**Background**

A forge makes steel ball pins: a 50 mm ball in the middle, a 20 mm square end on each side, 116 mm long, 0.7 kg. Some come out with the wrong hardness or from the wrong steel. Checking samples by hand misses them. The forge wants an enclosed sorting cell that takes every pin with a gripper, tests it by eddy current, and separates good from bad. An operator loads the pins by hand.

**Goals**

- Test one pin every 8 s or faster.
- Handle up to 1 kg, for heavier pins later.
- Drop good pins into the forge's wire bin, 1000 x 800 mm and 825 mm high, at the end away from the operator. These are raw forgings and may fall.
- Deliver rejects separately, at the front.
- While it measures, the coil's winding has no metal but the pin within 50 mm.
- Build cost of about 25,000 euros, without the test instrument.

**Constraints**

- Twenty cells a year.
- Floor space 2500 x 1300 mm, bin excluded; height 2500 mm; mass 600 kg.
- Whatever reaches out over the bin bears 200 N downward, as when someone leans on it.
- No moving part that can trap a hand is within arm's reach while it moves.
- Supply: 230 V single phase, 16 A, at most 2.5 kW; compressed air at 6 bar through a G1/4 port.
- Forge hall, 5 to 40 °C, with scale dust.
- Test area and electrics can be reached without taking the enclosure apart.
- The maker builds special machines in small runs. Moulds and casting patterns cannot be paid off, and two fitters assemble each cell.

---

## What the pin and the coil demand

The pin is lifted, held still in a coil, and put in one of two places. At 1 kg and 5 m/s² the gripper must hold 1 x (9.81 + 5) = 15 N, so forces are small. Position and distance from metal matter more. The coil's liner has a bore of 54 mm, which leaves the ball 2 mm all round.

Could the coil come down over a pin where it stands? Its sleeve is 100 mm across. Pins side by side would then need far more than the 52 mm lanes I want, and the metal under them would disturb the reading. So the pin goes to the coil.

## Carrying pins through the wall

Loading and bin lie on opposite sides of a 1000 mm enclosure. A turntable reaching through both walls would be over 1000 mm across and would fill the test bay. A straight conveyor passes through and tips good pins off its nose into the bin without another device.

Forty-four carriers ride at 100 mm pitch on two toothed polyurethane belts. Steel chain would need oil near the pins. Shaft centres are 1990 mm; fifty carriers would bring the cell to 2535 mm, over the limit.

Each carrier holds three upright pins, so the conveyor indexes once for three tests. Sockets are 22 mm square, with a lead-in that gathers a pin 3.8 mm off. The lanes are tight: balls stand 2 mm apart, and the play of two neighbours can use all of it.

Twenty carriers on the upper run hold 20 x 3 x 1 = 60 kg of the heaviest pins. With about 16 kg of carriers and belts on each run and friction of 0.2, the pull is 92 x 9.81 x 0.2 = 181 N. On a 67 mm pitch radius that is 12 N m. A 400 W servo of 1.27 N m through a 20:1 reducer gives about 22 N m.

## Two slides instead of a robot

The pick, the coil and the reject chute lie in one upright plane, so two axes are enough. A bought robot arm would also do it, but would take a large share of the 25,000 euros. I build two ball-screw slides from milled aluminium and catalogue parts. They share carriage, end blocks and motor plate.

- **Cross slide, 460 mm.** From the chute to the farthest lane is 427 mm; at least 15 mm is left before each buffer. With a lead of 20 mm the motor gives 2π x 1.27 x 0.9 / 0.020 = 359 N. About 12 kg, pin included, at 5 m/s² needs 60 N.
- **Lift, 200 mm.** With a lead of 10 mm the motor gives 718 N. About 4 kg, pin included, needs 59 N. The screw can be driven back by the load, so this motor has a spring brake.

The motors are larger than the slides need. One size on all three axes means one drive type and fewer spares. The price is a lift that could crush a badly placed pin, so its drive creeps and is limited to 80 N over the last 30 mm down.

Each slide has one size 15 rail with two blocks 63 mm apart. If the lift's whole 4 kg hung at the gripper, 204 mm from the rail, the moment would be 8 N m, or 127 N on each block; such blocks carry kilonewtons. On the cross slide the weight twists the blocks round the rail: 12 kg at no more than 291 mm is 34 N m, on two blocks that take about 100 N m each. A lift that jams at its peak of 2100 N would bring 611 N m and damage them; the force limit guards only the last 30 mm. It must cover the whole stroke, well below 2 x 100 / 0.291 = 687 N; that is still open.

## Gripping a square near a coil

A bought air gripper of 25 mm bore gives about 120 N a jaw at 5 bar. Its acetal fingers have grooves with 45 degree flanks, which centre the square both ways. Four flanks at 85 N and a friction of 0.15 hold 51 N, against the 15 N needed.

The fingers reach 60 mm below the jaws' axis. With the ball in the coil, the gripper's body is therefore 55 mm above the winding. Coil former, shelf and post are acetal, and the screws near the coil are nylon. The chute's nearest steel edge is 64 mm away.

## One deck as the datum

Gantry, conveyor, coil and chute must agree within about a millimetre, and a welded frame will not. They all stand on one 12 mm steel deck. Most stand over 10 mm holes for M8 screws, which leave 1 mm each way for setting. The deck lies on a welded base of 50 x 50 x 3 tube, in 16 mm holes for M10, which take up the weld's scatter.

Above the deck the frame is 40 mm slot profile. A welded upper frame would cost less in material, but would need every panel fitted to it. The gantry is 80 x 80 profile.

## Twenty a year, no moulds

Sheet parts are laser cut and folded, mostly from 1.5 mm steel, and powder coated. Profiles are sawn, drilled and tapped. Bearing blocks, carriages and fingers are milled, with bearing and nut seats bored and dowel holes reamed. The carriers come to 880 a year, still too few for a mould, so they are milled from acetal with all sockets cut in one set-up. Shafts and drums are turned. Screws, rails, bearings, belts, latches, drives and the instrument are bought.

## Keeping hands, dust and signals apart

Twelve doors open the base, bay and top cabinet. The bay's six leaves carry coded magnets for the safety relay. The operator loads through a tunnel whose mouth is 1250 mm from the lift; a light curtain there stops the conveyor.

Mains gear and drives sit in the base; controller and instrument sit in the cabinet. The main bundle rises behind the conveyor and the coil's lead near the front, 790 mm apart at the cabinet floor. Leads reach the lift through a 28 mm conduit over the bridge, and the gripper through a 21 mm one. Filter fans, sealed bearings and wiped rail blocks are there against scale.

## Building it and getting back in

The base is welded, coated and wired first, then takes the deck with its posts. The conveyor is built on a bench and set down on four screw heads between its stands. Coil, chute, gantry, tunnel, cabinet, doors and roof follow.

Once the gantry is up, the conveyor cannot be lifted out. Its belts therefore close with a pin lock and can be changed in place. Two wing nuts free the chute; until it is out, its door opens only 17 degrees. The lift's motor comes off upward, through a hatch in the cabinet floor.

## Check against the brief

- **Floor space:** to be settled. It is 2235 x 1168 mm over carriers, tunnel, chute lip and mains gland, but without the guards still missing at bin and chute. The forge must say whether floor fenced in round the bin counts as the bin's; if not, the length is missed, as cell and bin together take about 2890 mm. The reject box may stand out 1300 - 1168 = 132 mm beyond the chute's lip.
- **Height:** met, 2224 mm over the roof screws against 2500.
- **Mass:** estimated at 450 to 515 kg against 600, without fence and reject box; to be weighed with them.
- **8 s a pin:** to be tested. The slides' moves take up to 3.9 s at full speed; with ramps, creep and measuring I expect 6 s.
- **1 kg:** met by calculation, at gripper, lift, both rails and the conveyor's drive.
- **Metal near the coil:** met, 55 mm at the closest against 50, the coil's own lead aside.
- **200 N over the bin:** met by calculation for brake, end plate and beam, not yet for the cleats and sensor hoods. Without a brake, a carrier at the nose would roll down under such a load whenever the conveyor's drive is off. Its motor therefore has a spring brake, as the lift's has. The brake must hold 27 N m at the shaft, or 1.35 N m at the motor: 200 x 0.115 = 23 N m for the load, and 3 x 9.81 x 0.138 = 4 N m for three 1 kg pins still in that carrier. It holds 1.5 N m, which is 30 N m at the shaft. On the outermost carrier the load acts 244 mm from the middle of the six M8 screws in an end plate. If one plate takes it all, the worst screw sees about 230 N, and clamped at 5 kN it holds 750 N by friction. At the stands, 695 mm from the load, one beam alone would see about 3 MPa. The belts' welded cleats and their M5 inserts must still be worked out, and enlarged if too weak: the load bends them with 200 x (0.115 - 0.066) = 10 N m. The two sensor hoods at the nose, each held by two M5 screws, must be worked out likewise.
- **Good pins into the bin:** to be tested. The conveyor passes about 130 mm above the rim. A pin that stuck in its socket would strike the return guard, and the counter at the nose would not notice. A sensor below the nose must be added to stop the conveyor then.
- **Rejects at the front:** to be tested. The chute leads there, with a sensor that sees each one leave, but scaly pins must prove that they slide at 25 degrees.
- **Hands out of reach:** missed in two places. At the bin end, the moving carriers and an opening 448 mm wide have only the free-standing bin before them. The chute's opening, 200 x 113 mm, lets an arm reach the gripper's drop point. Both need a further guard before the cell may run: a fence to ISO 13857 round nose and bin, and a closed reject box at the chute that can be moved aside for the doors. Opening either, or taking the box away, must stop the cell. Still to be worked out are the fence's height, its distance and a gate for changing the bin, and how the box is sized, held and emptied. The model has neither of these guards, nor their switches. The tunnel's light curtain stands about 125 mm before the first open carriers; the conveyor's stopping time must be worked out against that by ISO 13855, and the curtain moved out if needed.
- **Supply:** met. Three motors, instrument and 24 V supply add up to 1.4 kW before losses, against 2.5 kW; the air unit has a G1/4 port.
- **Dust and temperature:** to be tested, after working out the drives' heat against the fans' flow at 40 °C.
- **Access:** met for test area and electrics, through latched doors to bay, base and cabinet.
- **Cost:** not costed; a priced parts list has yet to be held against the 25,000 euros. Shared slide parts, stock profile, folded sheet and the absence of moulds serve it.
- **Two fitters:** to be tested on the first cell. Conveyor, ball-screw units and gripper arm are bench-built groups for that reason. The deck plate alone weighs 94 kg, so a hoist and lifting points must be settled first.

design.py (build123d, millimetres) builds the pieces and their assembly, and ends with product, the parts list, where each made piece names the folder of its shop programs. Its other words: bodies: what moves as one, the first standing still; joins: how the copies of a body hold; joints: a tree, each at 0 in the pose drawn; stops: copies that meet at the end of a range; loops: pins that close a linkage; couples: gears, screws, belts and cables; cables: drawn only; order: each copy with the way it comes from, and how far; show: about six seconds of the product at work; beside: lies by the product; yearly: how many are made in a year; spec: the ratings, loads, sizes and flows of such a product; drives: what moves each axis; tools: tool points with their payload. Part 1 of 5:

FILE: design.py
"""Eddy-current sorting cell for forged ball pins: carrier conveyor, two-axis gantry with air gripper, test coil, reject chute."""

import math
from collections import defaultdict, namedtuple

from build123d import *


X, Y, Z = Vector(1, 0, 0), Vector(0, 1, 0), Vector(0, 0, 1)
BOTH = (1, -1)
ON_FACE = (Align.CENTER, Align.CENTER, Align.MIN)
UNDER_FACE = (Align.CENTER, Align.CENTER, Align.MAX)

# Metric screws: ISO 261 pitches, ISO 273 clearance holes, heads of ISO 4762 and ISO 7380, nuts of ISO 4035
PITCH = {3: 0.5, 4: 0.7, 5: 0.8, 6: 1, 8: 1.25, 10: 1.5, 16: 2}
CLEAR = {3: 3.4, 4: 4.5, 5: 5.5, 6: 6.6, 8: 9, 10: 11}
SPOTFACE = {4: 8, 5: 10, 6: 11, 8: 14}
CAP_HEAD = {3: 5.5, 4: 7, 5: 8.5, 6: 10, 8: 13, 10: 16}
BUTTON_HEAD = {3: 5.7, 4: 7.6, 5: 9.5, 6: 10.5, 8: 14}
HEX_KEY = {3: 2.5, 4: 3, 5: 4, 6: 5, 8: 6, 10: 8}
SMALL_KEY = {3: 2, 4: 2.5, 5: 3, 6: 4, 8: 5}
SUNK_HEAD = 2.24  # ISO 10642, times the diameter
CLINCH_HOLE = {3: 4.2, 4: 5.4, 5: 6.4, 6: 8.7, 8: 10.5}  # self-clinching nuts
CLINCH_BODY = {3: (6.3, 1.5), 4: (7.9, 2), 5: (8.7, 2), 6: (11, 4), 8: (12.7, 5.5)}
RIVET_HOLE, RIVET_HEAD = 10, 0.8  # blind rivet nut M6
WASHER = 1.6  # ISO 7089, M6 and M8
DOWEL_D, DOWEL_L, TIGHT, SLIP = 5, 12, 4.98, 5.01  # ISO 2338 m6: pressed into one piece, and a slip fit in the next

# Body
BODY = 1000
MID = BODY / 2
FOOT_H = 108
BASE_H = 750
TUBE, TUBE_WALL, TUBE_R = 50, 3, 4
FOOT_PLATE_T = 16
PAD, PAD_T, PAD_HOLE = 90, 12, 30  # corner pads under the deck
FLOOR_T, FLOOR_UP = 1.5, 6
BASE_TOP = FOOT_H + BASE_H
BASE_SPAN = BODY - 2 * TUBE
BASE_OPENING = (FOOT_H + TUBE, BASE_TOP - TUBE)
DECK_T = 12
DECK = BASE_TOP + DECK_T
CABLE_HOLE, SETTING_HOLE = 70, 10  # what stands on the deck can be set by 1 each way
DECK_HOLE, DECK_WASHER = 16, 2.5  # the deck's bolts have 3 each way for the scatter of the welded frame
DECK_EARTH = (90, 400)
SILL_BRACKET, SILL_BRACKET_X = 40, 380  # beside each post, two brackets tie the sill rails to the deck
RISER = (700, 890)  # where the cables pass deck and cabinet floor
COIL_RISER = (660, 100)

CELL, SLOT_W, LIP, CORE_BORE = 40, 8.2, 4.3, 6.8
SLOT = ((SLOT_W / 2, 0), (SLOT_W / 2, LIP), (10.5, LIP), (10.5, 7.5), (5.5, 12.5))  # half width, depth
END_TAP, POST_TAP, KEY_HOLE = 20, 15, 6.5
FRAME_H = 1350
SPAN = BODY - 2 * CELL
TOP = DECK + FRAME_H
SILL_Z, MID_Z, UPPER_Z, TOP_Z = DECK + CELL / 2, 1462, 1830, TOP - CELL / 2  # middles of the rails
TALL_OPENING = (SILL_Z + CELL / 2, UPPER_Z - CELL / 2)
LOW_OPENING = (SILL_Z + CELL / 2, MID_Z - CELL / 2)
SHORT_OPENING = (MID_Z + CELL / 2, UPPER_Z - CELL / 2)
TOP_OPENING = (UPPER_Z + CELL / 2, TOP_Z - CELL / 2)

# Doors and panels. On a wall, x runs to the left as seen from outside, y up and z inward.
SHEET = 1.5
DOOR_DEPTH, PANEL_DEPTH, DOOR_LIP, LIP_GAP, LIP_SHORT = 22, 30, 12, 0.8, 22
DOOR_GAP, DOOR_SEAM, PANEL_GAP = 2.5, 3, 0.1  # the rails slide in the posts, and are set to the panels
BASE_PANEL_GAP = RIVET_HEAD + WASHER  # shims take up the scatter of the welded frame
BACK_PANEL = (960, 730)
PIVOT_IN, PIVOT_DEEP = 20, 11  # from the hinge edge and from the face
BUSH_D, BUSH_FLANGE = 8, 2
PANEL_SCREW_X, BASE_SCREW_DEEP = 300, 18
CATCH_SCREW_X, CLIP_IN = 30, 45
WINDOW_X, WINDOW_R = 255, 35
TALL_WINDOW, TALL_WINDOW_Y = (230, 310), 200
SHORT_WINDOW = (240, 140)
PANE_T, PANE_LAP = 4, 15
CHUTE_CUT = ((85, 945), (285, 1058))  # corners in the front wall, x and z
PORT_X, PORT_TOP, PORT_SILL, PORT_STEP = 398, 1382, 978, 50  # conveyor opening
INFEED_W, INFEED_TOP = 340, 1330  # on the loading side it is only as large as conveyor and pins need
SILL_GUARD, SILL_GUARD_SCREW_X, SILL_NOTCH = (336, 44), 120, (24, 18)  # shuts the gap under the conveyor there
LATCH_X, LATCH, LATCH_CUT, SPINDLE_Y = 55, (30, 122), (24, 106), 40
CAM_T, CAM_W, CAM_REACH, CAM_Z = 5, 24, 72, 25.5
BOLT_X, BOLT_HOLE, BOLT_STROKE = 50, 6.5, 8  # spring bolts hold the left leaves to the rails
ACTUATOR, ACTUATOR_X, ACTUATOR_DEEP, ACTUATOR_STUD_X = (30, 9, 17), 24, 12.5, 10  # a coded magnet on each leaf of the bay
VENT, VENT_CUT, VENT_SCREW = 150, 125, 68.5  # filter fan for 120 mm fans
BASE_VENT = (-322, 678)
PLATE_AT, PLATE, PLATE_T, PLATE_SCREW = (398, 762), (90, 70), 1, (39, 29)
RECESS_AT, RECESS, RECESS_DEPTH, LAMP_Z = (-295, 593), 135, 70, 714
BUTTON_HOLE, SWITCH_SCREW = 22.5, 18  # IEC 60947-5-1 mounting hole
SCREEN, SCREEN_CUT, SCREEN_SCREW, SCREEN_X = (216, 160), (192, 138), (102, 60), 200
STOP_X, RESET_X = -20, -100
MAINS_IN, GLAND_HOLE = (-390, 260), 16.5  # in the back panel
AIR_UNIT_AT, AIR_GLANDS = (-390, 1200), ((-335, 1290), (-390, 1330))  # outside the loading wall; glands for its tube and its lead
ROOF_T, ROOF_INSET, SHELF_TOP, SHELF_DEPTH = 1, 4, 1915, 100
HATCH, HATCH_AT, HATCH_LAP = (220, 110), (300, 540), 20  # the lift's motor rises into it to come off
STIFFENER, STIFFENER_Y = (900, 30, 2), 450

# Conveyor
LINE_Y, SHAFT_Z, NOSE_X = 640, 1095, -460
BELT_PITCH, BELT_W, BELT_Y, PULLEY_TEETH = 10, 50, 57, 42  # T10 timing belt
PITCH_R = PULLEY_TEETH * BELT_PITCH / (2 * math.pi)
PULLEY_R, PULLEY_W, TOOTH_H, BELT_BACK = 65.9, 52, 2.5, 2
STEP, CARRIERS = 100, 44
CENTRES = (CARRIERS * STEP - PULLEY_TEETH * BELT_PITCH) / 2  # loading end
TAIL_X = NOSE_X + CENTRES
LINE_X = NOSE_X + CENTRES / 2
PHASE = 40  # how far the first carrier has gone round the nose
INDEX = (-30, 70)
BEAM_Y, BEAM_H, BEAM_SHORT = 135, 120, 75
BEAM_L = CENTRES - 2 * BEAM_SHORT
BEAM_OUT = BEAM_Y + CELL / 2
TIE_X = (-800, -280, 280, 800)
BED_T = 3
GUIDE, GUIDE_ENDS, GUIDE_SCREW_X = (40, 70), (-850, CENTRES / 2 - 30), (-800, -400, 0, 400, 880)  # at the tail they run on over the drums
GUIDE_TOP = BEAM_H / 2 + BED_T + GUIDE[1]
GATE_X, GATE_W, GATE_SCREW_X, GATE_UP = -105, 44, 12, 70  # a light barrier 7 above seated pins stops the index for one that stands high
SIDE_COVER, SIDE_COVER_X, SIDE_COVER_SCREW_X = (340, 175), 135, 150
END_PLATE_T, END_PLATE_R, END_PLATE_L, END_SCREW_X = 15, 70, 174, (99, 159)
TENSION_X, TENSION, JACK_Z = 197, (22, 140), (-55, 0, 55)
SHAFT_D, SHAFT_HALF, DRIVE_END, SHAFT_TAP = 25, 208, 232, 12
KEY_W, KEY_H, KEY_DEEP, KEY_L, SHORT_KEY_L = 8, 7, 4, 45, 18  # DIN 6885
DRUM_D, DRUM_W, DRUM_WEB, DRUM_WALL, DRUM_RELIEF = 136, 62, 16, 6, 36
FLANGE_BEARING, FLANGE_BOLT = 95, 35  # UCF205
CLEAT_R, CLEAT = 75, (12, 44)
CARRIER_PLATE, CARRIER = (55, 228, 5), (64, 204, 30)
NEST, NEST_DEEP, LANE = (44, 28), 6, 52
SOCKET, SOCKET_RELIEF = 22, 5  # a pin's square has 1 of play each way, and its corners stand free
LEAD_IN, LEAD_ANGLE, LEAD_R = 2.8, 30, 3.9  # all round the socket: it gathers a pin that is 3.8 off
CARRIER_SCREW, CLEAT_SCREW_Y = (19, 90), 72
HOOD, HOOD_T, HOOD_X, HOOD_SCREW_X, EYE_Z, LEAD_HOLE = (120, 90, 80), 2.5, 88, 38, 138, 8
GUARD_L, GUARD_H, GUARD_LIP, GUARD_SCREW_X = 840, 77, 35, 360  # in two lengths
STRIP, STRIP_L, STRIP_Y, STRIP_SCREW_X = 25, 1660, 80, 300
STAND, STAND_X, STAND_TOP, STAND_SCREW_Y = (60, 80), (120, 880), 1160, 20
STAND_BEVEL, STAND_LEAD = (35, 25), 4
REST_Z = SHAFT_Z - BEAM_H / 2 - GUARD_H - CAP_HEAD[10] / 2  # the conveyor is set down on four screw heads
STATION = 20
GRIP_X = NOSE_X - PHASE + 7 * STEP - STATION
HOME_X, HOME_Z, HOME_THREAD = GRIP_X - LINE_X - CARRIER_PLATE[0] / 2, 77.5, 16  # each index ends on the edge of that very carrier's plate
DRIVE_TEETH, DRIVE_PITCH, DRIVE_CENTRES, DRIVE_DROP = 30, 8, 300, 190  # HTD 840-8M-20
DRIVE_R, DRIVE_W, DRIVE_BELT_W, DRIVE_Y = 37.5, 24, 20, -219
DRIVE_X = TAIL_X - math.sqrt(DRIVE_CENTRES**2 - DRIVE_DROP**2)
REDUCTION, REDUCER_L, REDUCER_BOLTS = 20, 92, 26
SPACER_L, GEAR_PLATE, GEAR_PLATE_TOP, GEAR_SCREW_X = 38, (110, 300, 10), 245, 25
GEAR_SLACK, GEAR_TAKE_UP, COLLAR_SLOT = 20, 8, 42  # the gear plate slides toward the tail to fit the belt, and back to tension it
GUARD_POSTS, GUARD_POST_L = ((-42, 190), (42, 190), (-42, 60)), 35  # on the gear plate, behind the guard's face
DRIVE_GUARD, DRIVE_GUARD_AT, GUARD_BACK_T = (380, 320, 70), (125, 98), 3
GUARD_TAB, GUARD_TAB_SCREW, GUARD_TAB_X = (200, 30), (80, 20), 60  # two tabs hold the guard by its rims

# Guards of the loading end, measured from the tail shaft
TAIL_REACH, TAIL_TOP, TAIL_FLOOR = 130, 121, -BEAM_H / 2 - GUARD_H - SHEET
TAIL_LAP, TAIL_SCREW_Y, TAIL_NOTCH = 30, 120, (180, 14)  # its floor laps under the return guard; its top is notched for the pins
TAIL_HALF = BEAM_OUT - PANEL_GAP - SHEET
TUNNEL_T, TUNNEL_ROOF, TUNNEL_START = 2, 280, BODY + 1 - TAIL_X  # its mouth is 1250 from the lift
TUNNEL_SKIRT, TUNNEL_SKIRT_END = 25, -290
TUNNEL_BEAM_SCREWS, TUNNEL_COVER_SCREWS = ((-480, CELL), (-330, CELL)), ((25, 97), (100, 97))
CURTAIN, CURTAIN_AT, CURTAIN_SCREW = (30, 30, 150), (110, 200), 50
TUNNEL_STOP = (40, 110)

# Gantry
COLUMN, COLUMN_X, COLUMN_Y, COLUMN_TOP = 80, 530, (190, 880), 1580
CROSS_Z = COLUMN_TOP + COLUMN / 2
BRIDGE_L = COLUMN_Y[1] - COLUMN_Y[0] + COLUMN
GUSSET, GUSSET_SCREW = 90, (30, 70)
STRAP, STRAP_T, STRAP_SCREW_Z, STRAP_FOOT = (40, 260, 70), 5, (150, 245), 50
CAP_T, CLAMP_T = 3, 8

# Ball-screw slides: x along the travel from the idle end, z up from the back of the base
CROSS_STROKE, CROSS_LEAD, CROSS_START = 460, 20, 250
LIFT_STROKE, LIFT_LEAD, LIFT_START = 200, 10, 1413  # the lift's foot clears seated pins by 35, and even one that stands on top of its carrier
LIFT_NOW, OVERRUN, TRIP = 150, 15, 12  # the working places lie at least that far from the buffers, and the limit switches that far; a drive stops in 5
SLIDE_W, SLIDE_T, SCREW_Z, COVER_Z, EAR_Z, EAR = 90, 15, 58, 82, 86, 38
SHOULDER, SHOULDER_PLAY, RUNNER_PLAY = 3, 0.12, 0.4  # the rail lies against one flank of a groove in the base; its blocks find their place in one of the carriage
RAIL_Z = SLIDE_T - SHOULDER
BLOCK_T, FIXED_T, BLOCK_SCREW_Y, BLOCK_DOWEL_Y, BLOCK_GRIP, MOTOR_PLATE_H = 16, 22, 37, 26, 28, 77
SHORT_BUFFER, LONG_BUFFER, BUFFER_D, BUFFER_AT = 6, 18, 15, (28, 42)
CARRIAGE_L, CARRIAGE_Z, CARRIAGE_TOP, COVER_W, COVER_SCREW_Y, EAR_DOWEL_X = 130, 36, 80, 60, 15, 22
FIRST_X = BLOCK_T + SHORT_BUFFER + CARRIAGE_L / 2  # middle of the carriage at the idle end
RAIL, RAIL_PITCH, RUNNER_X, RUNNER_W, RUNNER_SCREW = 15, 60, 31.5, 47, (15, 19)  # profile rail size 15, flange blocks
NUT_D, NUT_L, NUT_FLANGE, NUT_BOLTS = 28, 57, 10, 19  # DIN 69051 nut for a 16 mm screw
IDLE_SEAT, FIXED_SEAT = 26.02, 28  # a 6000 bearing floats in the first; H7 for two 7001
PAIR_W, PAIR_PROUD = 16, 0.5  # the pair stands out of its seat, so that the retainer clamps its outer rings
RETAINER, RETAINER_T, RETAINER_SCREW = 44, 4, 16
COUPLING_X, COUPLING_L, MOTOR_X = 32, 35, 79  # from the fixed block
COUPLING_D, CLAMP_SCREW, CLAMP_SCREW_Z = 32, (11, 3.5), (5.5, 27)
SERVO, SERVO_PILOT, SERVO_BOLTS, SERVO_L, BRAKE_SERVO_L = 60, 50, 35, 92, 120  # 60 mm servo flange
LIMIT_Y, LIMIT_SCREW_X, FLAG_X, LIMIT_SENSE = -35, 9, 20, 7  # a switch senses a screw head under the carriage from that far off its middle
BRIDGE_SCREW_X = (40, 250, 460, 660)
CONDUIT_D, CONDUIT_AT, HOLDER_Z = 28, (COLUMN_X + CELL / 2, 500), 24  # carries the cables to the lift
OUTRIGGER, OUTRIGGER_T, OUTRIGGER_SCREW = (60, 120, 165), 2, (412, 20)
LOOP_D, LOOP_AT, LOOP_ARM_X = 21, (154, 85), 60  # a second conduit arches from the lift's base to the arm, on a radius of 72
LOOP_PLATE, LOOP_PLATE_T, LOOP_SCREW = (40, 86), 3, (12, 28)
VALVE_Y = 720  # behind the bridge

# Gripper, test coil and chute
PIN_BALL, PIN_L, PIN_SQUARE = 50, 116, 20
LIFT_PLATE, ARM_T, ARM_W, ARM_Z, ARM_SCREW_Y, ARM_DOWEL_Y, ARM_NOSE = (110, 90, 10), 20, 60, -49, 20, 7, 35
LIFT_FACE = COLUMN_X - COLUMN / 2 - 2 * EAR_Z
ARM_REACH = LIFT_FACE - LIFT_PLATE[2] - GRIP_X
GRIPPER_SCREW, PISTON_Z, JAW_Z, JAW_END, JAW_STROKE = (20, 24), -21, -54, 35, 8
GRIPPER_SLOT = 6  # the gripper's foot takes one dowel in a hole and the other in a slot that long
JAW_NOW = 2  # on a pin the jaws stand that far from shut
ROCKER_X, ROCKER_ARM = -9, 11
FINGER_W, FINGER_T, FINGER_L, FINGER_SCREW = 30, 16, 60, (5.5, 4.5)  # two screws below the jaw's axis, two dowels above
VEE_FLOOR, VEE_DEEP = 17, 5  # the square's corners bed on flanks of 45 degrees, which centre it both ways
FINGER_PLATE = (28, 22, 3)  # spreads the screws' load
GRIP_Z = SHAFT_Z + CLEAT_R + CARRIER_PLATE[2] + PIN_L / 2 + 0.3 - LIFT_START - OVERRUN - ARM_Z  # middle of a pin, under the gripper
COIL_Y, COIL_Z, COIL_H, COIL_BORE, COIL_D, COIL_FOOT, COIL_BOLTS = 385, 1220, 60, 62, 92, (130, 10), 57
WINDING, SLEEVE_D, LINER_BORE, LINER_RIM = (70, 86, 40), 100, 54, (80, 4)
COIL_DIP, DROP_Y = 37, 265  # the lift over the coil, and the cross slide over the chute
COIL_POST, COIL_POST_X, COIL_POST_SCREW, COIL_SHELF_T = (40, 80), 90, 25, 15
CHUTE_X, CHUTE_Z, CHUTE_SLOPE, CHUTE_W = 180, 977, 25, 170
CHUTE_OUT, CHUTE_IN, CHUTE_WALL, CHUTE_LIP, CHUTE_TAPER = 140, 360, 56, 32, 190
CHUTE_STAND_X, CHUTE_STAND_Y, CHUTE_STAND_T, CHUTE_SCREW_X, CHUTE_SCREW_Y = 275, (90, 290), 3, 35, (90, 270)
CHUTE_STUD_Y, CHUTE_STUD_L = (120, 280), 12
CHUTE_EYE, CHUTE_TAB = (72, 28), (43, 64)  # a sensor on a tab of the stand sees each reject leave
REFLECTOR_D, REFLECTOR_T = 20, 4  # it looks through both walls at a reflector

# Controls. On a backplate, x runs to the right, y up and z toward the doors
BACKPLATE, BACKPLATE_T, BACKPLATE_SCREW_X = (700, 730), 2, 320
RACK, RACK_FOOT, RACK_AT, RACK_SCREW_X = (520, 260), 45, (400, 640), (-220, 0, 220)
DIN_L, DIN_SCREW_X, BASE_DIN, RACK_DIN = 350, 165, (-105, -130), (-75, 150)
SERVO_DRIVES, DRIVE_SCREW_Y = ((40, 130), (130, 130), (220, 130)), 80
FILTER_AT, UNIT_SCREW = (-165, 130), 38
EARTH_AT, EARTH_WAYS, EARTH_PITCH, EARTH_SCREW_Y = (-300, 36), 13, 12, 86
BOARD, BOARD_T, BOARD_AT, BOARD_SCREW, BOARD_LIFT = (100, 70), 1.6, (170, 150), (45, 30), 10
BOARD_TERMINALS = {"supply": (-32, -1), "brake": (-8, -1), "valve": (16, -1), "PLC": (-19, 1), "instrument": (20, 1)}  # x, and the edge
INSTRUMENT, INSTRUMENT_AT, INSTRUMENT_SCREW = (360, 260, 135), (420, 260), (192, 100)

# Wire bin under the nose, drawn empty
BIN, BIN_AT, BIN_FEET, BIN_MESH, BIN_WIRE = (1000, 800, 700), (-725, 465), 125, 50, 5


def spot(origin, up=Z, along=None):
    """The place whose z axis points up and whose x axis points along."""
    return Plane(origin=origin, x_dir=along, z_dir=up).location


def grid(x, y, z=0, about=(0, 0)):
    """The four corners of a rectangular pattern."""
    return [(about[0] + i * x, about[1] + j * y, z) for i in BOTH for j in BOTH]


def circle(r, count=4, z=0, first=45):
    """Points on a bolt circle."""
    turns = [math.radians(first + k * 360 / count) for k in range(count)]
    return [(r * math.cos(a), r * math.sin(a), z) for a in turns]


def middle(opening):
    return sum(opening) / 2


def height(opening):
    return opening[1] - opening[0]


def fixed_x(stroke):
    """Where a slide's fixed bearing block begins."""
    return FIRST_X + stroke + CARRIAGE_L / 2 + LONG_BUFFER


def pair_end(stroke):
    """Where the fixed bearings end."""
    return fixed_x(stroke) + FIXED_T + PAIR_PROUD


def rail_holes(stroke):
    count = int((fixed_x(stroke) - BLOCK_T - 30) // RAIL_PITCH) + 1
    return [(BLOCK_T + fixed_x(stroke)) / 2 + (k - (count - 1) / 2) * RAIL_PITCH for k in range(count)]


def block_xs(stroke):
    """Middles of the idle block, the fixed block and the motor plate."""
    return BLOCK_T / 2, fixed_x(stroke) + FIXED_T / 2, fixed_x(stroke) + MOTOR_X - BLOCK_T / 2


def limit_xs(stroke):
    """The switches trip just beyond the last working place, and stay on as far as the buffer."""
    past = LIMIT_SENSE - TRIP
    return FIRST_X + FLAG_X - past, FIRST_X + FLAG_X + stroke + past


CORNERS = grid(MID - CELL / 2, MID - CELL / 2, about=(MID, MID))
DECK_BOLTS = grid(MID - TUBE - PAD_HOLE, MID - TUBE - PAD_HOLE, about=(MID, MID))
STANDS = [(x, LINE_Y + s * (BEAM_OUT + STAND[1] / 2), 0) for x in STAND_X for s in BOTH]
COLUMN_BOLTS = [p for y in COLUMN_Y for p in grid(CELL / 2, CELL / 2, about=(COLUMN_X, y))]
STAND_BOLTS = [(x, y + s * STAND_SCREW_Y, 0) for x, y, _ in STANDS for s in BOTH]
COIL_POST_BOLTS = [(GRIP_X + COIL_POST_X, COIL_Y + s * COIL_POST_SCREW, 0) for s in BOTH]
STRAPS = [spot((COLUMN_X + CELL / 2, COLUMN_Y[0] - COLUMN / 2, DECK), Z, -Y), spot((COLUMN_X + COLUMN / 2, COLUMN_Y[1] - CELL / 2, DECK), Z, X)]
SILL_BOLTS = grid(SILL_BRACKET_X, MID - CELL - SILL_BRACKET / 2, about=(MID, MID)) + grid(MID - CELL - SILL_BRACKET / 2, SILL_BRACKET_X, about=(MID, MID))
CHUTE_BOLTS = [(CHUTE_STAND_X + CHUTE_SCREW_X, y, DECK) for y in CHUTE_SCREW_Y]
LIFT_BASE_X = CROSS_Z - LIFT_START + FIRST_X  # where the lift's base sits on the cross carriage
EAR_DOWELS = [(s * EAR_DOWEL_X, s * EAR) for s in BOTH]


# Features

def drilled(points, way, d, depth):
    with Locations(*[spot(p, way) for p in points]):
        Cylinder(d / 2, depth, align=ON_FACE, mode=Mode.SUBTRACT)


def tapped(points, way, d, depth):
    """Blind threads: the core hole runs three pitches past the thread."""
    drilled(points, way, d, depth)
    drilled(points, way, round(d - PITCH[d] + 0.01, 1), depth + math.ceil(3 * PITCH[d]))


def dowelled(points, way, fit=SLIP):
    """Reamed holes for half a dowel."""
    drilled(points, way, fit, DOWEL_L / 2 + 0.5)


def counterbored(points, way, d, depth, grip):
    """Holes for cap screws, with grip left under the head."""
    drilled(points, way, CLEAR[d], depth)
    drilled(points, way, SPOTFACE[d], depth - grip)


def countersunk(points, way, d, depth):
    drilled(points, way, CLEAR[d], depth)
    with Locations(*[spot(p, way) for p in points]):
        Cone(SUNK_HEAD * d / 2, d / 2, (SUNK_HEAD - 1) * d / 2, align=ON_FACE, mode=Mode.SUBTRACT)


def seat(point, way, d, depth, lead=0.5):
    """A bore with a lead-in."""
    drilled([point], way, d, depth)
    with Locations(spot(point, way)):
        Cone(d / 2 + lead, d / 2, lead, align=ON_FACE, mode=Mode.SUBTRACT)


def block(low, high, mode=Mode.ADD):
    """A box between two corners."""
    with Locations((Vector(low) + Vector(high)) / 2):
        Box(*(abs(b - a) for a, b in zip(low, high)), mode=mode)


def boss(points, way, d, length):
    with Locations(*[spot(p, way) for p in points]):
        Cylinder(d / 2, length, align=ON_FACE)


def outline(points, plane=Plane.XY):
    return plane * Face(Wire.make_polygon([(*p, 0) for p in points]))


def turned(profile):
    """Revolves (radius, z) points about Z."""
    revolve(outline(profile, Plane.XZ), Axis.Z)


def hexagon(across, z=0):
    return outline([p[:2] for p in circle(across / math.sqrt(3), 6, first=0)], Plane.XY.offset(z))


def window(at, size, r=1):
    """A cut-out through sheet that lies on z = 0."""
    with BuildSketch() as cut:
        with Locations(at):
            RectangleRounded(*size, r)
    extrude(cut.sketch, 2 * SHEET, mode=Mode.SUBTRACT)


def folded(t, *runs):
    """Section of a strip that starts at the origin along x, lying on y = 0. Runs are (flat length, bend after it); bends have the inside radius t."""
    here, way, under, over = Vector(), X, [], []
    for flat, angle in runs:
        up = way.rotate(Axis.Z, 90)
        if flat:
            under.append(Edge.make_line(here, here + way * flat))
            over.append(Edge.make_line(here + up * t, here + up * t + way * flat))
            here += way * flat
        if angle:
            hub = here + up * (2 * t if angle > 0 else -t)
            for side, start in ((under, here), (over, here + up * t)):
                side.append(Edge.make_three_point_arc(*(hub + (start - hub).rotate(Axis.Z, a) for a in (0, angle / 2, angle))))
            here, way = hub + (here - hub).rotate(Axis.Z, angle), way.rotate(Axis.Z, angle)
    ends = [Edge.make_line((0, 0), (0, t)), Edge.make_line(here, here + way.rotate(Axis.Z, 90) * t)]
    return Face(Wire(under + over + ends))


def flange(centre, out, length, t, *runs):
    """A flange on the sheet's edge through centre, which faces out."""
    across = out.cross(Z)
    extrude(Plane(Vector(centre) - across * length / 2, out, across) * folded(t, *runs), length, dir=across)


def pan(w, h, depth, sides=BOTH, t=SHEET):
    """A sheet on z = 0 with flanges toward z: at top and bottom, and on these sides."""
    flat_w, flat_h = w - 4 * t, h - 4 * t
    Box(flat_w, flat_h, t, align=ON_FACE)
    for s in sides:
        flange((s * flat_w / 2, 0), X * s, flat_h, t, (0, 90), (depth - 2 * t, 0))
    for s in BOTH:
        flange((0, s * flat_h / 2), Y * s, flat_w, t, (0, 90), (depth - 2 * t, 0))


def cores(nx, ny, z=0):
    """Middles of a slot profile's cells."""
    return [((i - (nx - 1) / 2) * CELL, (j - (ny - 1) / 2) * CELL, z) for i in range(nx) for j in range(ny)]


def slot_section(nx, ny):
    w, h = nx * CELL, ny * CELL
    mouths = [Location((x, s * h / 2), 90 + s * 90) for x, _, _ in cores(nx, 1) for s in BOTH]
    mouths += [Location((s * w / 2, y), s * 90) for _, y, _ in cores(1, ny) for s in BOTH]
    with BuildSketch() as section:
        RectangleRounded(w, h, 2)
        with Locations(*mouths):
            Polygon(*SLOT, *[(-a, b) for a, b in reversed(SLOT)], align=None, mode=Mode.SUBTRACT)
        with Locations(*cores(nx, ny)):
            Circle(CORE_BORE / 2, mode=Mode.SUBTRACT)
        with Locations(*grid(w / 2 - 4.5, h / 2 - 4.5)):
            RectangleRounded(5, 5, 1, mode=Mode.SUBTRACT)
        if ny > 1:
            room = [(w / 2 - 2.5, 7), (w / 2 - 8.5, 7), (w / 2 - 14, 12.5)]
            half = room + [(-a, b) for a, b in reversed(room)]
            with Locations(*[Location(p) for p in cores(1, ny - 1)], *[Location(p, 90) for p in cores(nx - 1, 1)]):
                Polygon(*half, *[(-a, -b) for a, b in half], align=None, mode=Mode.SUBTRACT)
    return section.sketch


def tube_section():
    with BuildSketch() as section:
        RectangleRounded(TUBE, TUBE, TUBE_R)
        RectangleRounded(TUBE - 2 * TUBE_WALL, TUBE - 2 * TUBE_WALL, TUBE_R - TUBE_WALL, mode=Mode.SUBTRACT)
    return section.sketch


# Base. Rails lie along z, with y up and x toward the inside.

def pivot_x(span):
    return span / 2 - DOOR_GAP - PIVOT_IN


def make_base_leg():
    with BuildPart() as leg:
        extrude(tube_section(), BASE_H - FOOT_PLATE_T)
    return leg.part


def make_foot_plate():
    with BuildPart() as plate:
        with BuildSketch():
            RectangleRounded(TUBE, TUBE, TUBE_R)
            Circle(16 / 2, mode=Mode.SUBTRACT)
        extrude(amount=FOOT_PLATE_T)
    return plate.part


def make_base_rail():
    with BuildPart() as rail:
        extrude(tube_section(), BASE_SPAN / 2, both=True)
        drilled([(BASE_SCREW_DEEP - TUBE / 2, TUBE / 2, s * PANEL_SCREW_X) for s in BOTH], -Y, RIVET_HOLE, TUBE_WALL)
    return rail.part


def make_base_door_rail():
    with BuildPart() as rail:
        extrude(tube_section(), BASE_SPAN / 2, both=True)
        drilled([(PIVOT_DEEP - TUBE / 2, TUBE / 2, s * pivot_x(BASE_SPAN)) for s in BOTH], -Y, BUSH_D, TUBE_WALL)
        drilled([(PIVOT_DEEP - TUBE / 2, TUBE / 2, s * BOLT_X) for s in BOTH], -Y, BOLT_HOLE, TUBE_WALL)
        drilled([(TUBE / 2, 0, s * CATCH_SCREW_X) for s in BOTH], -X, RIVET_HOLE, TUBE_WALL)
    return rail.part


def make_cross_rail():  # carries the backplate or the back panel
    with BuildPart() as rail:
        extrude(tube_section(), BASE_SPAN / 2, both=True)
        drilled([(-TUBE / 2, 0, s * BACKPLATE_SCREW_X) for s in BOTH], X, RIVET_HOLE, TUBE_WALL)
    return rail.part


def make_deck_pad():
    with BuildPart() as pad:
        with BuildSketch():
            Polygon((0, 0), (PAD, 0), (PAD, PAD / 4), (PAD / 4, PAD), (0, PAD), align=None)
            with Locations((PAD_HOLE, PAD_HOLE)):
                Circle(10 / 2, mode=Mode.SUBTRACT)
        extrude(amount=PAD_T)
    return pad.part


def make_base_floor():  # one of two halves, dressed to fit as it is tacked in
    with BuildPart() as floor:
        Box(BASE_SPAN, (BASE_SPAN - TUBE) / 2, FLOOR_T, align=ON_FACE)
    return floor.part


def make_deck():
    with BuildPart() as deck:
        Box(BODY, BODY, DECK_T, align=Align.MIN)
        drilled(DECK_BOLTS, Z, DECK_HOLE, DECK_T)
        drilled(SILL_BOLTS, Z, 8, DECK_T)
        drilled(CORNERS + COLUMN_BOLTS + STAND_BOLTS + COIL_POST_BOLTS, Z, SETTING_HOLE, DECK_T)
        drilled([(*tuple((s * Pos(STRAP_FOOT, 0, 0)).position)[:2], 0) for s in STRAPS], Z, 8, DECK_T)
        drilled([(x, y, 0) for x, y, _ in CHUTE_BOLTS] + [DECK_EARTH], Z, 6, DECK_T)
        drilled([RISER], Z, CABLE_HOLE, DECK_T)
    return deck.part


# Frame

def tap_ends(nx, ny, *ends, depth=END_TAP):
    for z in ends:
        drilled(cores(nx, ny, z), Z if z <= 0 else -Z, 8, depth)


POST_HOLES = ((X, (SILL_Z, UPPER_Z, TOP_Z)), (Y, (SILL_Z, MID_Z, UPPER_Z, TOP_Z)))


def make_post():
    with BuildPart() as post:
        extrude(slot_section(1, 1), FRAME_H)
        tap_ends(1, 1, 0, depth=POST_TAP)
        for way, levels in POST_HOLES:  # for the key that tightens the rails' end screws
            drilled([Z * (z - DECK) - way * CELL / 2 for z in levels], way, KEY_HOLE, CELL)
    return post.part


def make_rail():
    with BuildPart() as rail:
        extrude(slot_section(1, 1), SPAN / 2, both=True)
        tap_ends(1, 1, -SPAN / 2, SPAN / 2)
    return rail.part


DOOR_RAIL_HOLES = ((BUSH_D, pivot_x(SPAN)), (BOLT_HOLE, BOLT_X))


def make_door_rail():
    with BuildPart() as rail:
        add(make_rail())
        for d, x in DOOR_RAIL_HOLES:
            drilled([(PIVOT_DEEP - CELL / 2, CELL / 2, s * x) for s in BOTH], -Y, d, CELL)
    return rail.part


def make_roof():
    size, line = BODY - 2 * ROOF_INSET, MID - CELL / 2
    with BuildPart() as roof:
        with BuildSketch():
            RectangleRounded(size, size, 3)
            with Locations(*grid(line, PANEL_SCREW_X), *grid(PANEL_SCREW_X, line)):
                Circle(CLEAR[6] / 2, mode=Mode.SUBTRACT)
        extrude(amount=ROOF_T)
    return roof.part


def on_shelf(p):
    """A point of the cabinet floor, which lies face up."""
    return (p[0] - MID, MID - p[1], 0)


RACK_BOLTS = [(RACK_AT[0] + x, RACK_AT[1] + RACK_FOOT - 15, SHELF_TOP) for x in RACK_SCREW_X]
INSTRUMENT_BOLTS = grid(*INSTRUMENT_SCREW, SHELF_TOP, INSTRUMENT_AT)
HATCH_SCREW = (HATCH[0] / 2 + HATCH_LAP / 2, HATCH[1] / 2 + HATCH_LAP / 2)


def make_cabinet_floor():
    """Open slots in its flanges drop over eight screws, which carry it before they are tightened."""
    size, hang = SPAN - 2 * PANEL_GAP, SHELF_TOP - UPPER_Z + (CLEAR[6] - 6) / 2
    with BuildPart() as floor:
        pan(size, size, SHELF_DEPTH)
        for out in (X, Y, -X, -Y):
            with BuildSketch(Plane(out * size / 2, Z, -out)) as slots:
                with Locations(*[(SHELF_DEPTH, s * PANEL_SCREW_X) for s in BOTH]):
                    SlotCenterToCenter(2 * (SHELF_DEPTH - hang), CLEAR[6])
            extrude(slots.sketch, SHEET, mode=Mode.SUBTRACT)
        drilled([on_shelf(p) for p in (RISER, COIL_RISER)], Z, CABLE_HOLE, SHEET)
        drilled([on_shelf(p) for p in RACK_BOLTS + INSTRUMENT_BOLTS], Z, CLINCH_HOLE[6], SHEET)
        window(on_shelf(HATCH_AT), HATCH, 10)
        drilled(grid(*HATCH_SCREW, about=on_shelf(HATCH_AT)), Z, CLINCH_HOLE[5], SHEET)
    return floor.part


def make_hatch_cover():
    with BuildPart() as cover:
        with BuildSketch():
            RectangleRounded(HATCH[0] + 2 * HATCH_LAP, HATCH[1] + 2 * HATCH_LAP, 5)
            with Locations(*grid(*HATCH_SCREW)):
                Circle(CLEAR[5] / 2, mode=Mode.SUBTRACT)
        extrude(amount=SHEET)
    return cover.part


def make_floor_stiffener():
    length, leg, t = STIFFENER
    with BuildPart() as angle:
        flange((0, -leg), Y, length, t, (leg, 90), (leg - 2 * t, 0))
    return angle.part


# Doors. The left leaf is side 1; the right leaf, side -1, has the latch.

def leaf_size(span, opening):
    return (span - DOOR_SEAM) / 2 - DOOR_GAP, height(opening) - 2 * DOOR_GAP


def leaf_middle(span, opening, side):
    w, h = leaf_size(span, opening)
    return side * (w + DOOR_SEAM) / 2, opening[0] + BUSH_FLANGE + h / 2


def on_leaf(span, opening, side, x, y=None):
    """A point of the wall, from the middle of that leaf; without y, at half its height."""
    x0, y0 = leaf_middle(span, opening, side)
    return x - x0, 0 if y is None else y - y0


def bolt_ends(opening):
    """A high leaf has a bolt at the top too."""
    return BOTH if height(opening) > MID else (-1,)


def actuator_studs(span, opening, side):
    """On the lower flange of a leaf that guards the bay."""
    x, y = on_leaf(span, opening, side, side * ACTUATOR_X)[0], -leaf_size(span, opening)[1] / 2
    return [Vector(x + s * ACTUATOR_STUD_X, y, ACTUATOR_DEEP) for s in BOTH if opening in (TALL_OPENING, SHORT_OPENING)]


def leaf(span, opening, side):
    w, h = leaf_size(span, opening)
    pan(w, h, DOOR_DEPTH, BOTH if side < 0 else (1,))
    if side > 0:  # its lip lies behind the right leaf, and the latch's cam behind the lip
        flange((2 * SHEET - w / 2, 0), -X, h - 4 * SHEET, SHEET, (0, 90), (DOOR_DEPTH + LIP_GAP - 3 * SHEET, -90), (DOOR_LIP, 0))
        for s in BOTH:
            block((-w / 2 - 2 * DOOR_LIP, s * h / 2, DOOR_DEPTH - 5), (SHEET - w / 2, s * (h / 2 - LIP_SHORT), 2 * DOOR_DEPTH), Mode.SUBTRACT)
        for s in bolt_ends(opening):
            drilled([(on_leaf(span, opening, side, BOLT_X)[0], s * h / 2, PIVOT_DEEP)], -Y * s, CLINCH_HOLE[8], SHEET)
    for s in BOTH:
        drilled([(side * (w / 2 - PIVOT_IN), s * h / 2, PIVOT_DEEP)], -Y * s, CLINCH_HOLE[6], SHEET)
    for stud in actuator_studs(span, opening, side):
        drilled([stud], Y, 3, SHEET)
    if side < 0:
        window(on_leaf(span, opening, side, -LATCH_X), LATCH_CUT, 6)


def vent_cut(at):
    window(at, (VENT_CUT, VENT_CUT))
    drilled(grid(VENT_SCREW, VENT_SCREW, about=at), Z, CLEAR[4], SHEET)


def make_top_door(side, vented):
    with BuildPart() as door:
        leaf(SPAN, TOP_OPENING, side)
        if vented:
            vent_cut((0, 0))
    return door.part


def make_short_door(side):
    with BuildPart() as door:
        leaf(SPAN, SHORT_OPENING, side)
        window(on_leaf(SPAN, SHORT_OPENING, side, side * WINDOW_X), SHORT_WINDOW, WINDOW_R)
    return door.part


def chute_cut():
    """Middle and size of the chute's opening, on its door."""
    (x0, z0), (x1, z1) = CHUTE_CUT
    return on_leaf(SPAN, TALL_OPENING, 1, MID - (x0 + x1) / 2, (z0 + z1) / 2), (x1 - x0, z1 - z0)


def make_tall_door(side, chute=False):
    with BuildPart() as door:
        leaf(SPAN, TALL_OPENING, side)
        for s in BOTH:
            window((on_leaf(SPAN, TALL_OPENING, side, side * WINDOW_X)[0], s * TALL_WINDOW_Y), TALL_WINDOW, WINDOW_R)
        if chute:
            window(*chute_cut())
    return door.part


def make_base_door(side):
    with BuildPart() as door:
        leaf(BASE_SPAN, BASE_OPENING, side)
        if side < 0:
            window(on_leaf(BASE_SPAN, BASE_OPENING, side, *RECESS_AT), (RECESS, RECESS))
            drilled([on_leaf(BASE_SPAN, BASE_OPENING, side, RECESS_AT[0], LAMP_Z)], Z, BUTTON_HOLE, SHEET)
    return door.part


def make_switch_recess():
    with BuildPart() as recess:
        pan(RECESS + 2 * SHEET, RECESS + 2 * SHEET, RECESS_DEPTH)
        drilled([(0, 0)], Z, 12, SHEET)
        drilled(grid(SWITCH_SCREW, SWITCH_SCREW), Z, CLEAR[4], SHEET)
    return recess.part


def make_pane(size, notched=False):
    with BuildPart() as pane:
        with BuildSketch():
            RectangleRounded(size[0] + 2 * PANE_LAP, size[1] + 2 * PANE_LAP, 5)
            if notched:
                (x, y), cut = chute_cut()
                with Locations((x - on_leaf(SPAN, TALL_OPENING, 1, WINDOW_X)[0], y + TALL_WINDOW_Y)):
                    RectangleRounded(*cut, 6, mode=Mode.SUBTRACT)
        extrude(amount=PANE_T)
    return pane.part


PORT_PANE = (PORT_X - PORT_STEP - PANE_LAP, PORT_TOP - PORT_SILL)


def make_latch_cam():
    with BuildPart() as cam:
        with BuildSketch():
            with Locations((CAM_REACH / 2 - CAM_W / 4, 0)):
                SlotOverall(CAM_REACH + CAM_W / 2, CAM_W)
            Rectangle(8.3, 8.3, mode=Mode.SUBTRACT)
        extrude(amount=CAM_T)
    return cam.part


# Fixed panels

def panel(w, opening, deep, lower=(PANEL_SCREW_X, -PANEL_SCREW_X), gap=PANEL_GAP):
    h = height(opening) - 2 * gap
    pan(w, h, PANEL_DEPTH)
    drilled([(s * PANEL_SCREW_X, h / 2, deep) for s in BOTH], -Y, CLEAR[6], SHEET)
    drilled([(x, -h / 2, deep) for x in lower], Y, CLEAR[6], SHEET)


def on_base_panel(p):
    return p[0], p[1] - middle(BASE_OPENING)


def make_side_panel(name_plate):
    with BuildPart() as side:
        panel(BASE_SPAN - DOOR_SEAM, BASE_OPENING, BASE_SCREW_DEEP, gap=BASE_PANEL_GAP)
        vent_cut(on_base_panel(BASE_VENT))
        if name_plate:
            drilled(grid(*PLATE_SCREW, about=on_base_panel(PLATE_AT)), Z, CLINCH_HOLE[3], SHEET)
    return side.part


def make_name_plate():
    with BuildPart() as plate:
        with BuildSketch():
            RectangleRounded(*PLATE, 2)
            with Locations(*grid(*PLATE_SCREW)):
                Circle(CLEAR[3] / 2, mode=Mode.SUBTRACT)
        extrude(amount=PLATE_T)
    return plate.part


BACKPLATE_BOLTS = grid(BACKPLATE_SCREW_X, (BASE_H - TUBE) / 2)


def make_back_panel():  # comes off from outside
    with BuildPart() as back:
        with BuildSketch():
            RectangleRounded(*BACK_PANEL, 5)
        extrude(amount=SHEET)
        drilled(BACKPLATE_BOLTS, Z, CLEAR[8], SHEET)
        drilled([on_base_panel(MAINS_IN)], Z, GLAND_HOLE, SHEET)
    return back.part


def make_top_panel():
    with BuildPart() as top:
        panel(SPAN - DOOR_SEAM, TOP_OPENING, CELL / 2)
    return top.part


def make_control_panel():
    with BuildPart() as control:
        panel(SPAN - DOOR_SEAM, SHORT_OPENING, CELL / 2)
        window((SCREEN_X, 0), SCREEN_CUT)
        drilled(grid(*SCREEN_SCREW, about=(SCREEN_X, 0)), Z, CLEAR[4], SHEET)
        drilled([(STOP_X, 0), (RESET_X, 0)], Z, BUTTON_HOLE, SHEET)
    return control.part


def surround_screws(far):
    return -far * PANEL_SCREW_X, far * (PORT_X + CELL / 2 + 8)


def on_surround(p, z=0):
    return Vector(p[0], p[1] - middle(LOW_OPENING), z)


def unit_screws(at):
    return [Vector(at) + X * s * UNIT_SCREW for s in BOTH]


def make_left_surround():
    """The panel round the conveyor; its far side is open down to the sill."""
    with BuildPart() as surround:
        panel(SPAN - DOOR_SEAM, LOW_OPENING, CELL / 2, surround_screws(1))
        block(on_surround((-PORT_X, PORT_SILL)), on_surround((PORT_X, PORT_TOP), SHEET), Mode.SUBTRACT)
        block((-PORT_STEP, -height(LOW_OPENING), 0), (PORT_X, 0, PANEL_DEPTH), Mode.SUBTRACT)
    return surround.part


INFEED_X = MID - LINE_Y


def make_right_surround():
    """A window, and beside it a close opening for the conveyor, which the tunnel covers."""
    with BuildPart() as surround:
        panel(SPAN - DOOR_SEAM, LOW_OPENING, CELL / 2, surround_screws(-1))
        block(on_surround((PORT_STEP + PANE_LAP, PORT_SILL)), on_surround((PORT_X, PORT_TOP), SHEET), Mode.SUBTRACT)
        block((INFEED_X - INFEED_W / 2, -height(LOW_OPENING), 0), on_surround((INFEED_X + INFEED_W / 2, INFEED_TOP), PANEL_DEPTH), Mode.SUBTRACT)
        drilled(unit_screws(on_surround(AIR_UNIT_AT)), Z, CLINCH_HOLE[4], SHEET)
        drilled([on_surround(p) for p in AIR_GLANDS], Z, GLAND_HOLE, SHEET)
    return surround.part


def make_sill_guard():
    """An angle on the sill rail, notched for the conveyor motor's cables."""
    (length, h), (notch, deep) = SILL_GUARD, SILL_NOTCH
    with BuildPart() as guard:
        flange((0, PANEL_DEPTH - CELL / 2), -Y, length, SHEET, (PANEL_DEPTH - 2 * SHEET, 90), (h - 2 * SHEET, 0))
        block((-notch / 2, -CELL, h - deep), (notch / 2, 0, h), Mode.SUBTRACT)
        drilled([(s * SILL_GUARD_SCREW_X, 0) for s in BOTH], Z, CLEAR[6], SHEET)
    return guard.part


# Conveyor

def make_conveyor_beam():
    with BuildPart() as beam:
        extrude(slot_section(1, BEAM_H // CELL), BEAM_L / 2, both=True)
        drilled([(-CELL / 2, 0, x) for x in TIE_X], X, KEY_HOLE, CELL)  # for the key that tightens the ties' end screws
    return beam.part


def make_tie():
    half = BEAM_Y - CELL / 2
    with BuildPart() as tie:
        extrude(slot_section(1, 1), half, both=True)
        tap_ends(1, 1, -half, half)
    return tie.part


def make_slider_bed():
    with BuildPart() as bed:
        with BuildSketch():
            RectangleRounded(BEAM_L, 2 * BEAM_OUT, 3)
            with Locations(*[(x, s * BEAM_Y) for x in GUIDE_SCREW_X for s in BOTH]):
                Circle(CLEAR[6] / 2, mode=Mode.SUBTRACT)
        extrude(amount=BED_T)
    return bed.part


GUIDE_GRIP = 32

def make_side_guide():
    with BuildPart() as guide:
        block((GUIDE_ENDS[0], -GUIDE[0] / 2, 0), (GUIDE_ENDS[1], GUIDE[0] / 2, GUIDE[1]))
        tapped([(GATE_X + s * GATE_SCREW_X, 0, GUIDE[1]) for s in BOTH], -Z, 5, 16)
        counterbored([(x, 0, GUIDE[1]) for x in GUIDE_SCREW_X], -Z, 6, GUIDE[1], GUIDE_GRIP)
        mouth = [(HOME_X, GUIDE[0] / 2, HOME_Z - BEAM_H / 2 - BED_T)]  # M8 x 1 for the home switch
        drilled(mouth, -Y, 8, GUIDE[0])
        drilled(mouth, -Y, CLEAR[8], GUIDE[0] - HOME_THREAD)
    return guide.part


END_GRIP = 6.5


def make_end_plate():
    """The shaft is at the origin, the outer face on top; it serves on both sides."""
    with BuildPart() as plate:
        with BuildSketch():
            Circle(END_PLATE_R)
            Rectangle(END_PLATE_L, 2 * END_PLATE_R, align=(Align.MIN, Align.CENTER))
        extrude(amount=END_PLATE_T)
        seat((0, 0, END_PLATE_T), -Z, 36, END_PLATE_T)
        drilled(grid(FLANGE_BOLT, FLANGE_BOLT), Z, 10, END_PLATE_T)
        counterbored([(x, y, END_PLATE_T) for x in END_SCREW_X for _, y, _ in cores(1, 3)], -Z, 8, END_PLATE_T, END_GRIP)
        for s in BOTH:
            tapped([(HOOD_X + k * HOOD_SCREW_X, s * END_PLATE_R, END_PLATE_T / 2) for k in BOTH], -Y * s, 5, 12)
    return plate.part


def make_tension_block():
    with BuildPart() as bar:
        Box(*TENSION, END_PLATE_T, align=ON_FACE)
        counterbored([(0, s * CELL, END_PLATE_T) for s in BOTH], -Z, 8, END_PLATE_T, END_GRIP)
        drilled([(TENSION[0] / 2, y, END_PLATE_T / 2) for y in JACK_Z], -X, 6, TENSION[0])
    return bar.part


def keyway(z, length):
    with BuildSketch(Plane((SHAFT_D / 2 - KEY_DEEP, 0, z), Z, X)) as slot:
        SlotOverall(length, KEY_W)
    extrude(slot.sketch, KEY_DEEP, mode=Mode.SUBTRACT)


def make_shaft(driven):
    r, end = SHAFT_D / 2, DRIVE_END if driven else SHAFT_HALF
    with BuildPart() as shaft:
        turned([(0, -end), (r - 1, -end), (r, 1 - end), (r, SHAFT_HALF - 1), (r - 1, SHAFT_HALF), (0, SHAFT_HALF)])
        tapped([(0, 0, -end)], Z, 8, SHAFT_TAP)
        tapped([(0, 0, SHAFT_HALF)], -Z, 8, SHAFT_TAP)
        for s in BOTH:
            keyway(s * BELT_Y, KEY_L)
        if driven:
            keyway(DRIVE_Y, SHORT_KEY_L)
    return shaft.part


def make_drum():
    """A plain cup beside a pulley, which keeps the belt in its track."""
    r, bore, inner = DRUM_D / 2, SHAFT_D / 2 + 0.01, DRUM_D / 2 - DRUM_WALL
    with BuildPart() as drum:
        turned([(bore + 0.5, 0), (r - 1, 0), (r, 1), (r, DRUM_W - 1), (r - 1, DRUM_W), (inner, DRUM_W), (inner, DRUM_WEB), (bore, DRUM_WEB), (bore, 0.5)])
        drilled([(r, 0, DRUM_WEB / 2)], -X, 8, r)
        drilled([(r, 0, DRUM_WEB / 2)], -X, CLEAR[8], DRUM_RELIEF)
    return drum.part


def make_carrier_plate():
    with BuildPart() as plate:
        with BuildSketch():
            RectangleRounded(*CARRIER_PLATE[:2], 2)
        extrude(amount=CARRIER_PLATE[2])
        drilled(grid(*CARRIER_SCREW), Z, 5, CARRIER_PLATE[2])
        countersunk([(0, s * CLEAT_SCREW_Y, CARRIER_PLATE[2]) for s in BOTH], -Z, 5, CARRIER_PLATE[2])
    return plate.part


CARRIER_GRIP = 20
NESTS = [(0, k * LANE) for k in (-1, 0, 1)]
RELIEFS = [p for at in NESTS for p in grid(PIN_SQUARE / 2, PIN_SQUARE / 2, about=at)]
LEAD_DEEP = LEAD_IN / math.tan(math.radians(LEAD_ANGLE))


def make_carrier():
    """What is left of a nest's floor is too narrow for a pin to stand on."""
    with BuildPart() as carrier:
        with BuildSketch():
            Rectangle(*CARRIER[:2])
            with Locations(*NESTS):
                Rectangle(SOCKET, SOCKET, mode=Mode.SUBTRACT)
        extrude(amount=CARRIER[2])
        with BuildSketch(Plane.XY.offset(CARRIER[2])):
            with Locations(*NESTS):
                RectangleRounded(*NEST, 6.5)
        extrude(amount=-NEST_DEEP, mode=Mode.SUBTRACT)
        with BuildSketch(Plane((0, 0, CARRIER[2] - NEST_DEEP), X, -Z)):
            with Locations(*NESTS):
                RectangleRounded(SOCKET + 2 * LEAD_IN, SOCKET + 2 * LEAD_IN, LEAD_R)
        extrude(amount=LEAD_DEEP + 0.5, taper=LEAD_ANGLE, mode=Mode.SUBTRACT)
        drilled(RELIEFS, Z, SOCKET_RELIEF, CARRIER[2])
        counterbored(grid(*CARRIER_SCREW, CARRIER[2]), -Z, 5, CARRIER[2], CARRIER_GRIP)
    return carrier.part


HOOD_SCREW_Z, HOOD_LEAD = HOOD[2] - END_PLATE_T / 2 + 1, (12 - HOOD[1] / 2, HOOD[2] - 8)


def make_sensor_hood():
    w, h, depth = HOOD
    with BuildPart() as hood:
        pan(w, h, depth, t=HOOD_T)
        drilled([(s * HOOD_SCREW_X, -h / 2, HOOD_SCREW_Z) for s in BOTH], Y, CLEAR[5], HOOD_T)
        drilled([(s * HOOD_SCREW_X, h / 2, HOOD_SCREW_Z - 0.5) for s in BOTH], -Y, LEAD_HOLE, HOOD_T)  # for the key
        for s in BOTH:
            drilled([(s * w / 2, *HOOD_LEAD)], -X * s, LEAD_HOLE, HOOD_T)  # for the lead
    return hood.part


BRACKET_T, EYE_BACK, EYE_UP = 2, 22, EYE_Z - END_PLATE_R - HOOD_T


def make_sensor_bracket(width=24, up=EYE_UP, screws=(0,)):
    with BuildPart() as bracket:
        flange((-6.5, 0), X, width, BRACKET_T, (EYE_BACK + 6.5 - BRACKET_T, 90), (up + 8, 0))
        drilled([(0, y) for y in screws], Z, CLEAR[5], BRACKET_T)
        drilled([(EYE_BACK, 0, up)], X, 8.5, BRACKET_T)
    return bracket.part


def make_gate_bracket():
    return make_sensor_bracket(GATE_W, GATE_UP, (GATE_SCREW_X, -GATE_SCREW_X))


SIDE_COVER_SCREWS = grid(SIDE_COVER_SCREW_X, CELL)


def make_side_cover():
    """Lies on the near beam, over the joint of the return guard; the origin is at the shafts' height."""
    with BuildPart() as cover:
        with BuildSketch():
            with Locations((0, (BEAM_H - SIDE_COVER[1]) / 2)):
                RectangleRounded(*SIDE_COVER, 3)
            with Locations(*SIDE_COVER_SCREWS):
                Circle(CLEAR[6] / 2, mode=Mode.SUBTRACT)
        extrude(amount=SHEET)
    return cover.part


TAIL_BOLTS = [(GUARD_L / 2 - TAIL_LAP / 2, s * TAIL_SCREW_Y) for s in BOTH]  # on the return guard


def make_return_guard():
    flat, bend = 2 * BEAM_OUT - 4 * SHEET, 2 * SHEET
    with BuildPart() as guard:
        Box(GUARD_L, flat, SHEET, align=ON_FACE)
        for s in BOTH:
            flange((0, s * flat / 2), Y * s, GUARD_L, SHEET, (0, 90), (GUARD_H - 2 * bend, 90), (GUARD_LIP - bend, 0))
        drilled(grid(GUARD_SCREW_X, BEAM_Y, GUARD_H), -Z, CLEAR[6], SHEET)
        drilled(grid(GUARD_SCREW_X, BEAM_Y), Z, 14, SHEET)  # for the key
        drilled(grid(STRIP_SCREW_X, STRIP_Y), Z, CLEAR[6], SHEET)
        drilled(TAIL_BOLTS, Z, CLINCH_HOLE[6], SHEET)
    return guard.part


GUARD_END, GUIDE_END = GUARD_L - CENTRES / 2, GUIDE_ENDS[1] - CENTRES / 2  # from the tail shaft


def make_tail_cover():
    """Wraps the driven drum from the return guard to the side guides. Its end wall lies on z = 0, and y is up from the shaft."""
    bend, top, floor = 2 * SHEET, TAIL_REACH - GUIDE_END - 1, TAIL_REACH - GUARD_END + TAIL_LAP
    with BuildPart() as cover:
        block((-TAIL_HALF, TAIL_FLOOR + bend, 0), (TAIL_HALF, TAIL_TOP - bend, SHEET))
        flange((0, TAIL_TOP - bend), Y, 2 * TAIL_HALF, SHEET, (0, 90), (top - bend, 0))
        flange((0, TAIL_FLOOR + bend), -Y, 2 * TAIL_HALF, SHEET, (0, 90), (floor - bend, 0))
        block((-TAIL_NOTCH[0] / 2, 0, top - TAIL_NOTCH[1]), (TAIL_NOTCH[0] / 2, TAIL_TOP, top), Mode.SUBTRACT)
        drilled([(y, TAIL_FLOOR, floor - TAIL_LAP / 2) for _, y in TAIL_BOLTS], Y, CLEAR[6], SHEET)
    return cover.part


def make_tail_cheek():
    """Shuts a side of the cover, behind the end plate, which covers its notch."""
    jaw, throat = BEAM_H / 2 + 1, 20
    with BuildPart() as cheek:
        with BuildSketch() as plan:
            Polygon((GUARD_END + 1, TAIL_FLOOR), (TAIL_REACH, TAIL_FLOOR), (TAIL_REACH, TAIL_TOP), (GUIDE_END + 1, TAIL_TOP), (GUIDE_END + 1, jaw),
                    (throat, jaw), (throat, -jaw), (GUARD_END + 1, -jaw), align=None)
            fillet(plan.vertices().group_by(Axis.X)[-1], 2 * SHEET)
            with Locations(*TUNNEL_COVER_SCREWS):
                Circle(CLINCH_HOLE[6] / 2, mode=Mode.SUBTRACT)
        extrude(amount=SHEET)
    return cheek.part


CURTAIN_SCREWS = [(CURTAIN_AT[0], CURTAIN_AT[1] + s * CURTAIN_SCREW) for s in BOTH]


def make_tunnel():
    """Covers the conveyor from the wall to the tail; pins are loaded through its mouth. It is drawn lying on its roof."""
    t, half = TUNNEL_T, BEAM_OUT + TUNNEL_T
    top = TUNNEL_ROOF + t

    def notch(start, stop, up):
        block((start, -half, top - up), (stop, half, top), Mode.SUBTRACT)

    with BuildPart() as tunnel:
        block((TUNNEL_START, 2 * t - half, 0), (TAIL_REACH, half - 2 * t, t))
        for s in BOTH:
            flange(((TUNNEL_START + TAIL_REACH) / 2, s * (half - 2 * t)), Y * s, TAIL_REACH - TUNNEL_START, t, (0, 90), (top - TUNNEL_SKIRT - 2 * t, 0))
            drilled([(x, s * half, top - z) for x, z in TUNNEL_BEAM_SCREWS + TUNNEL_COVER_SCREWS], -Y * s, CLEAR[8], t)
            drilled([(x, s * half, top - z) for x, z in CURTAIN_SCREWS], -Y * s, CLEAR[5], t)
        notch(TUNNEL_SKIRT_END, TAIL_REACH, END_PLATE_R + 2)
        notch(-HOOD_X - HOOD[0] / 2 - 2, -HOOD_X + HOOD[0] / 2 + 2, END_PLATE_R + HOOD[1] + 2)
        drilled([(TUNNEL_STOP[0], -TUNNEL_STOP[1])], Z, BUTTON_HOLE, t)
    return tunnel.part


def along_guards(x):
    """A pair of places on each length of the return guard."""
    return [i * GUARD_L / 2 + j * x for i in BOTH for j in BOTH]


STRIP_RAMP = 60  # from upright


def make_wear_strip():
    end = STRIP * math.tan(math.radians(STRIP_RAMP))
    with BuildPart() as strip:
        with BuildSketch(Plane.XZ):
            Polygon((-STRIP_L / 2, 0), (STRIP_L / 2, 0), (STRIP_L / 2 - end, STRIP), (end - STRIP_L / 2, STRIP), align=None)
        extrude(amount=STRIP / 2, both=True)
        drilled([(x, 0) for x in along_guards(STRIP_SCREW_X)], Z, 6, STRIP)
    return strip.part


STAND_GRIP, STAND_H = 40, STAND_TOP - DECK
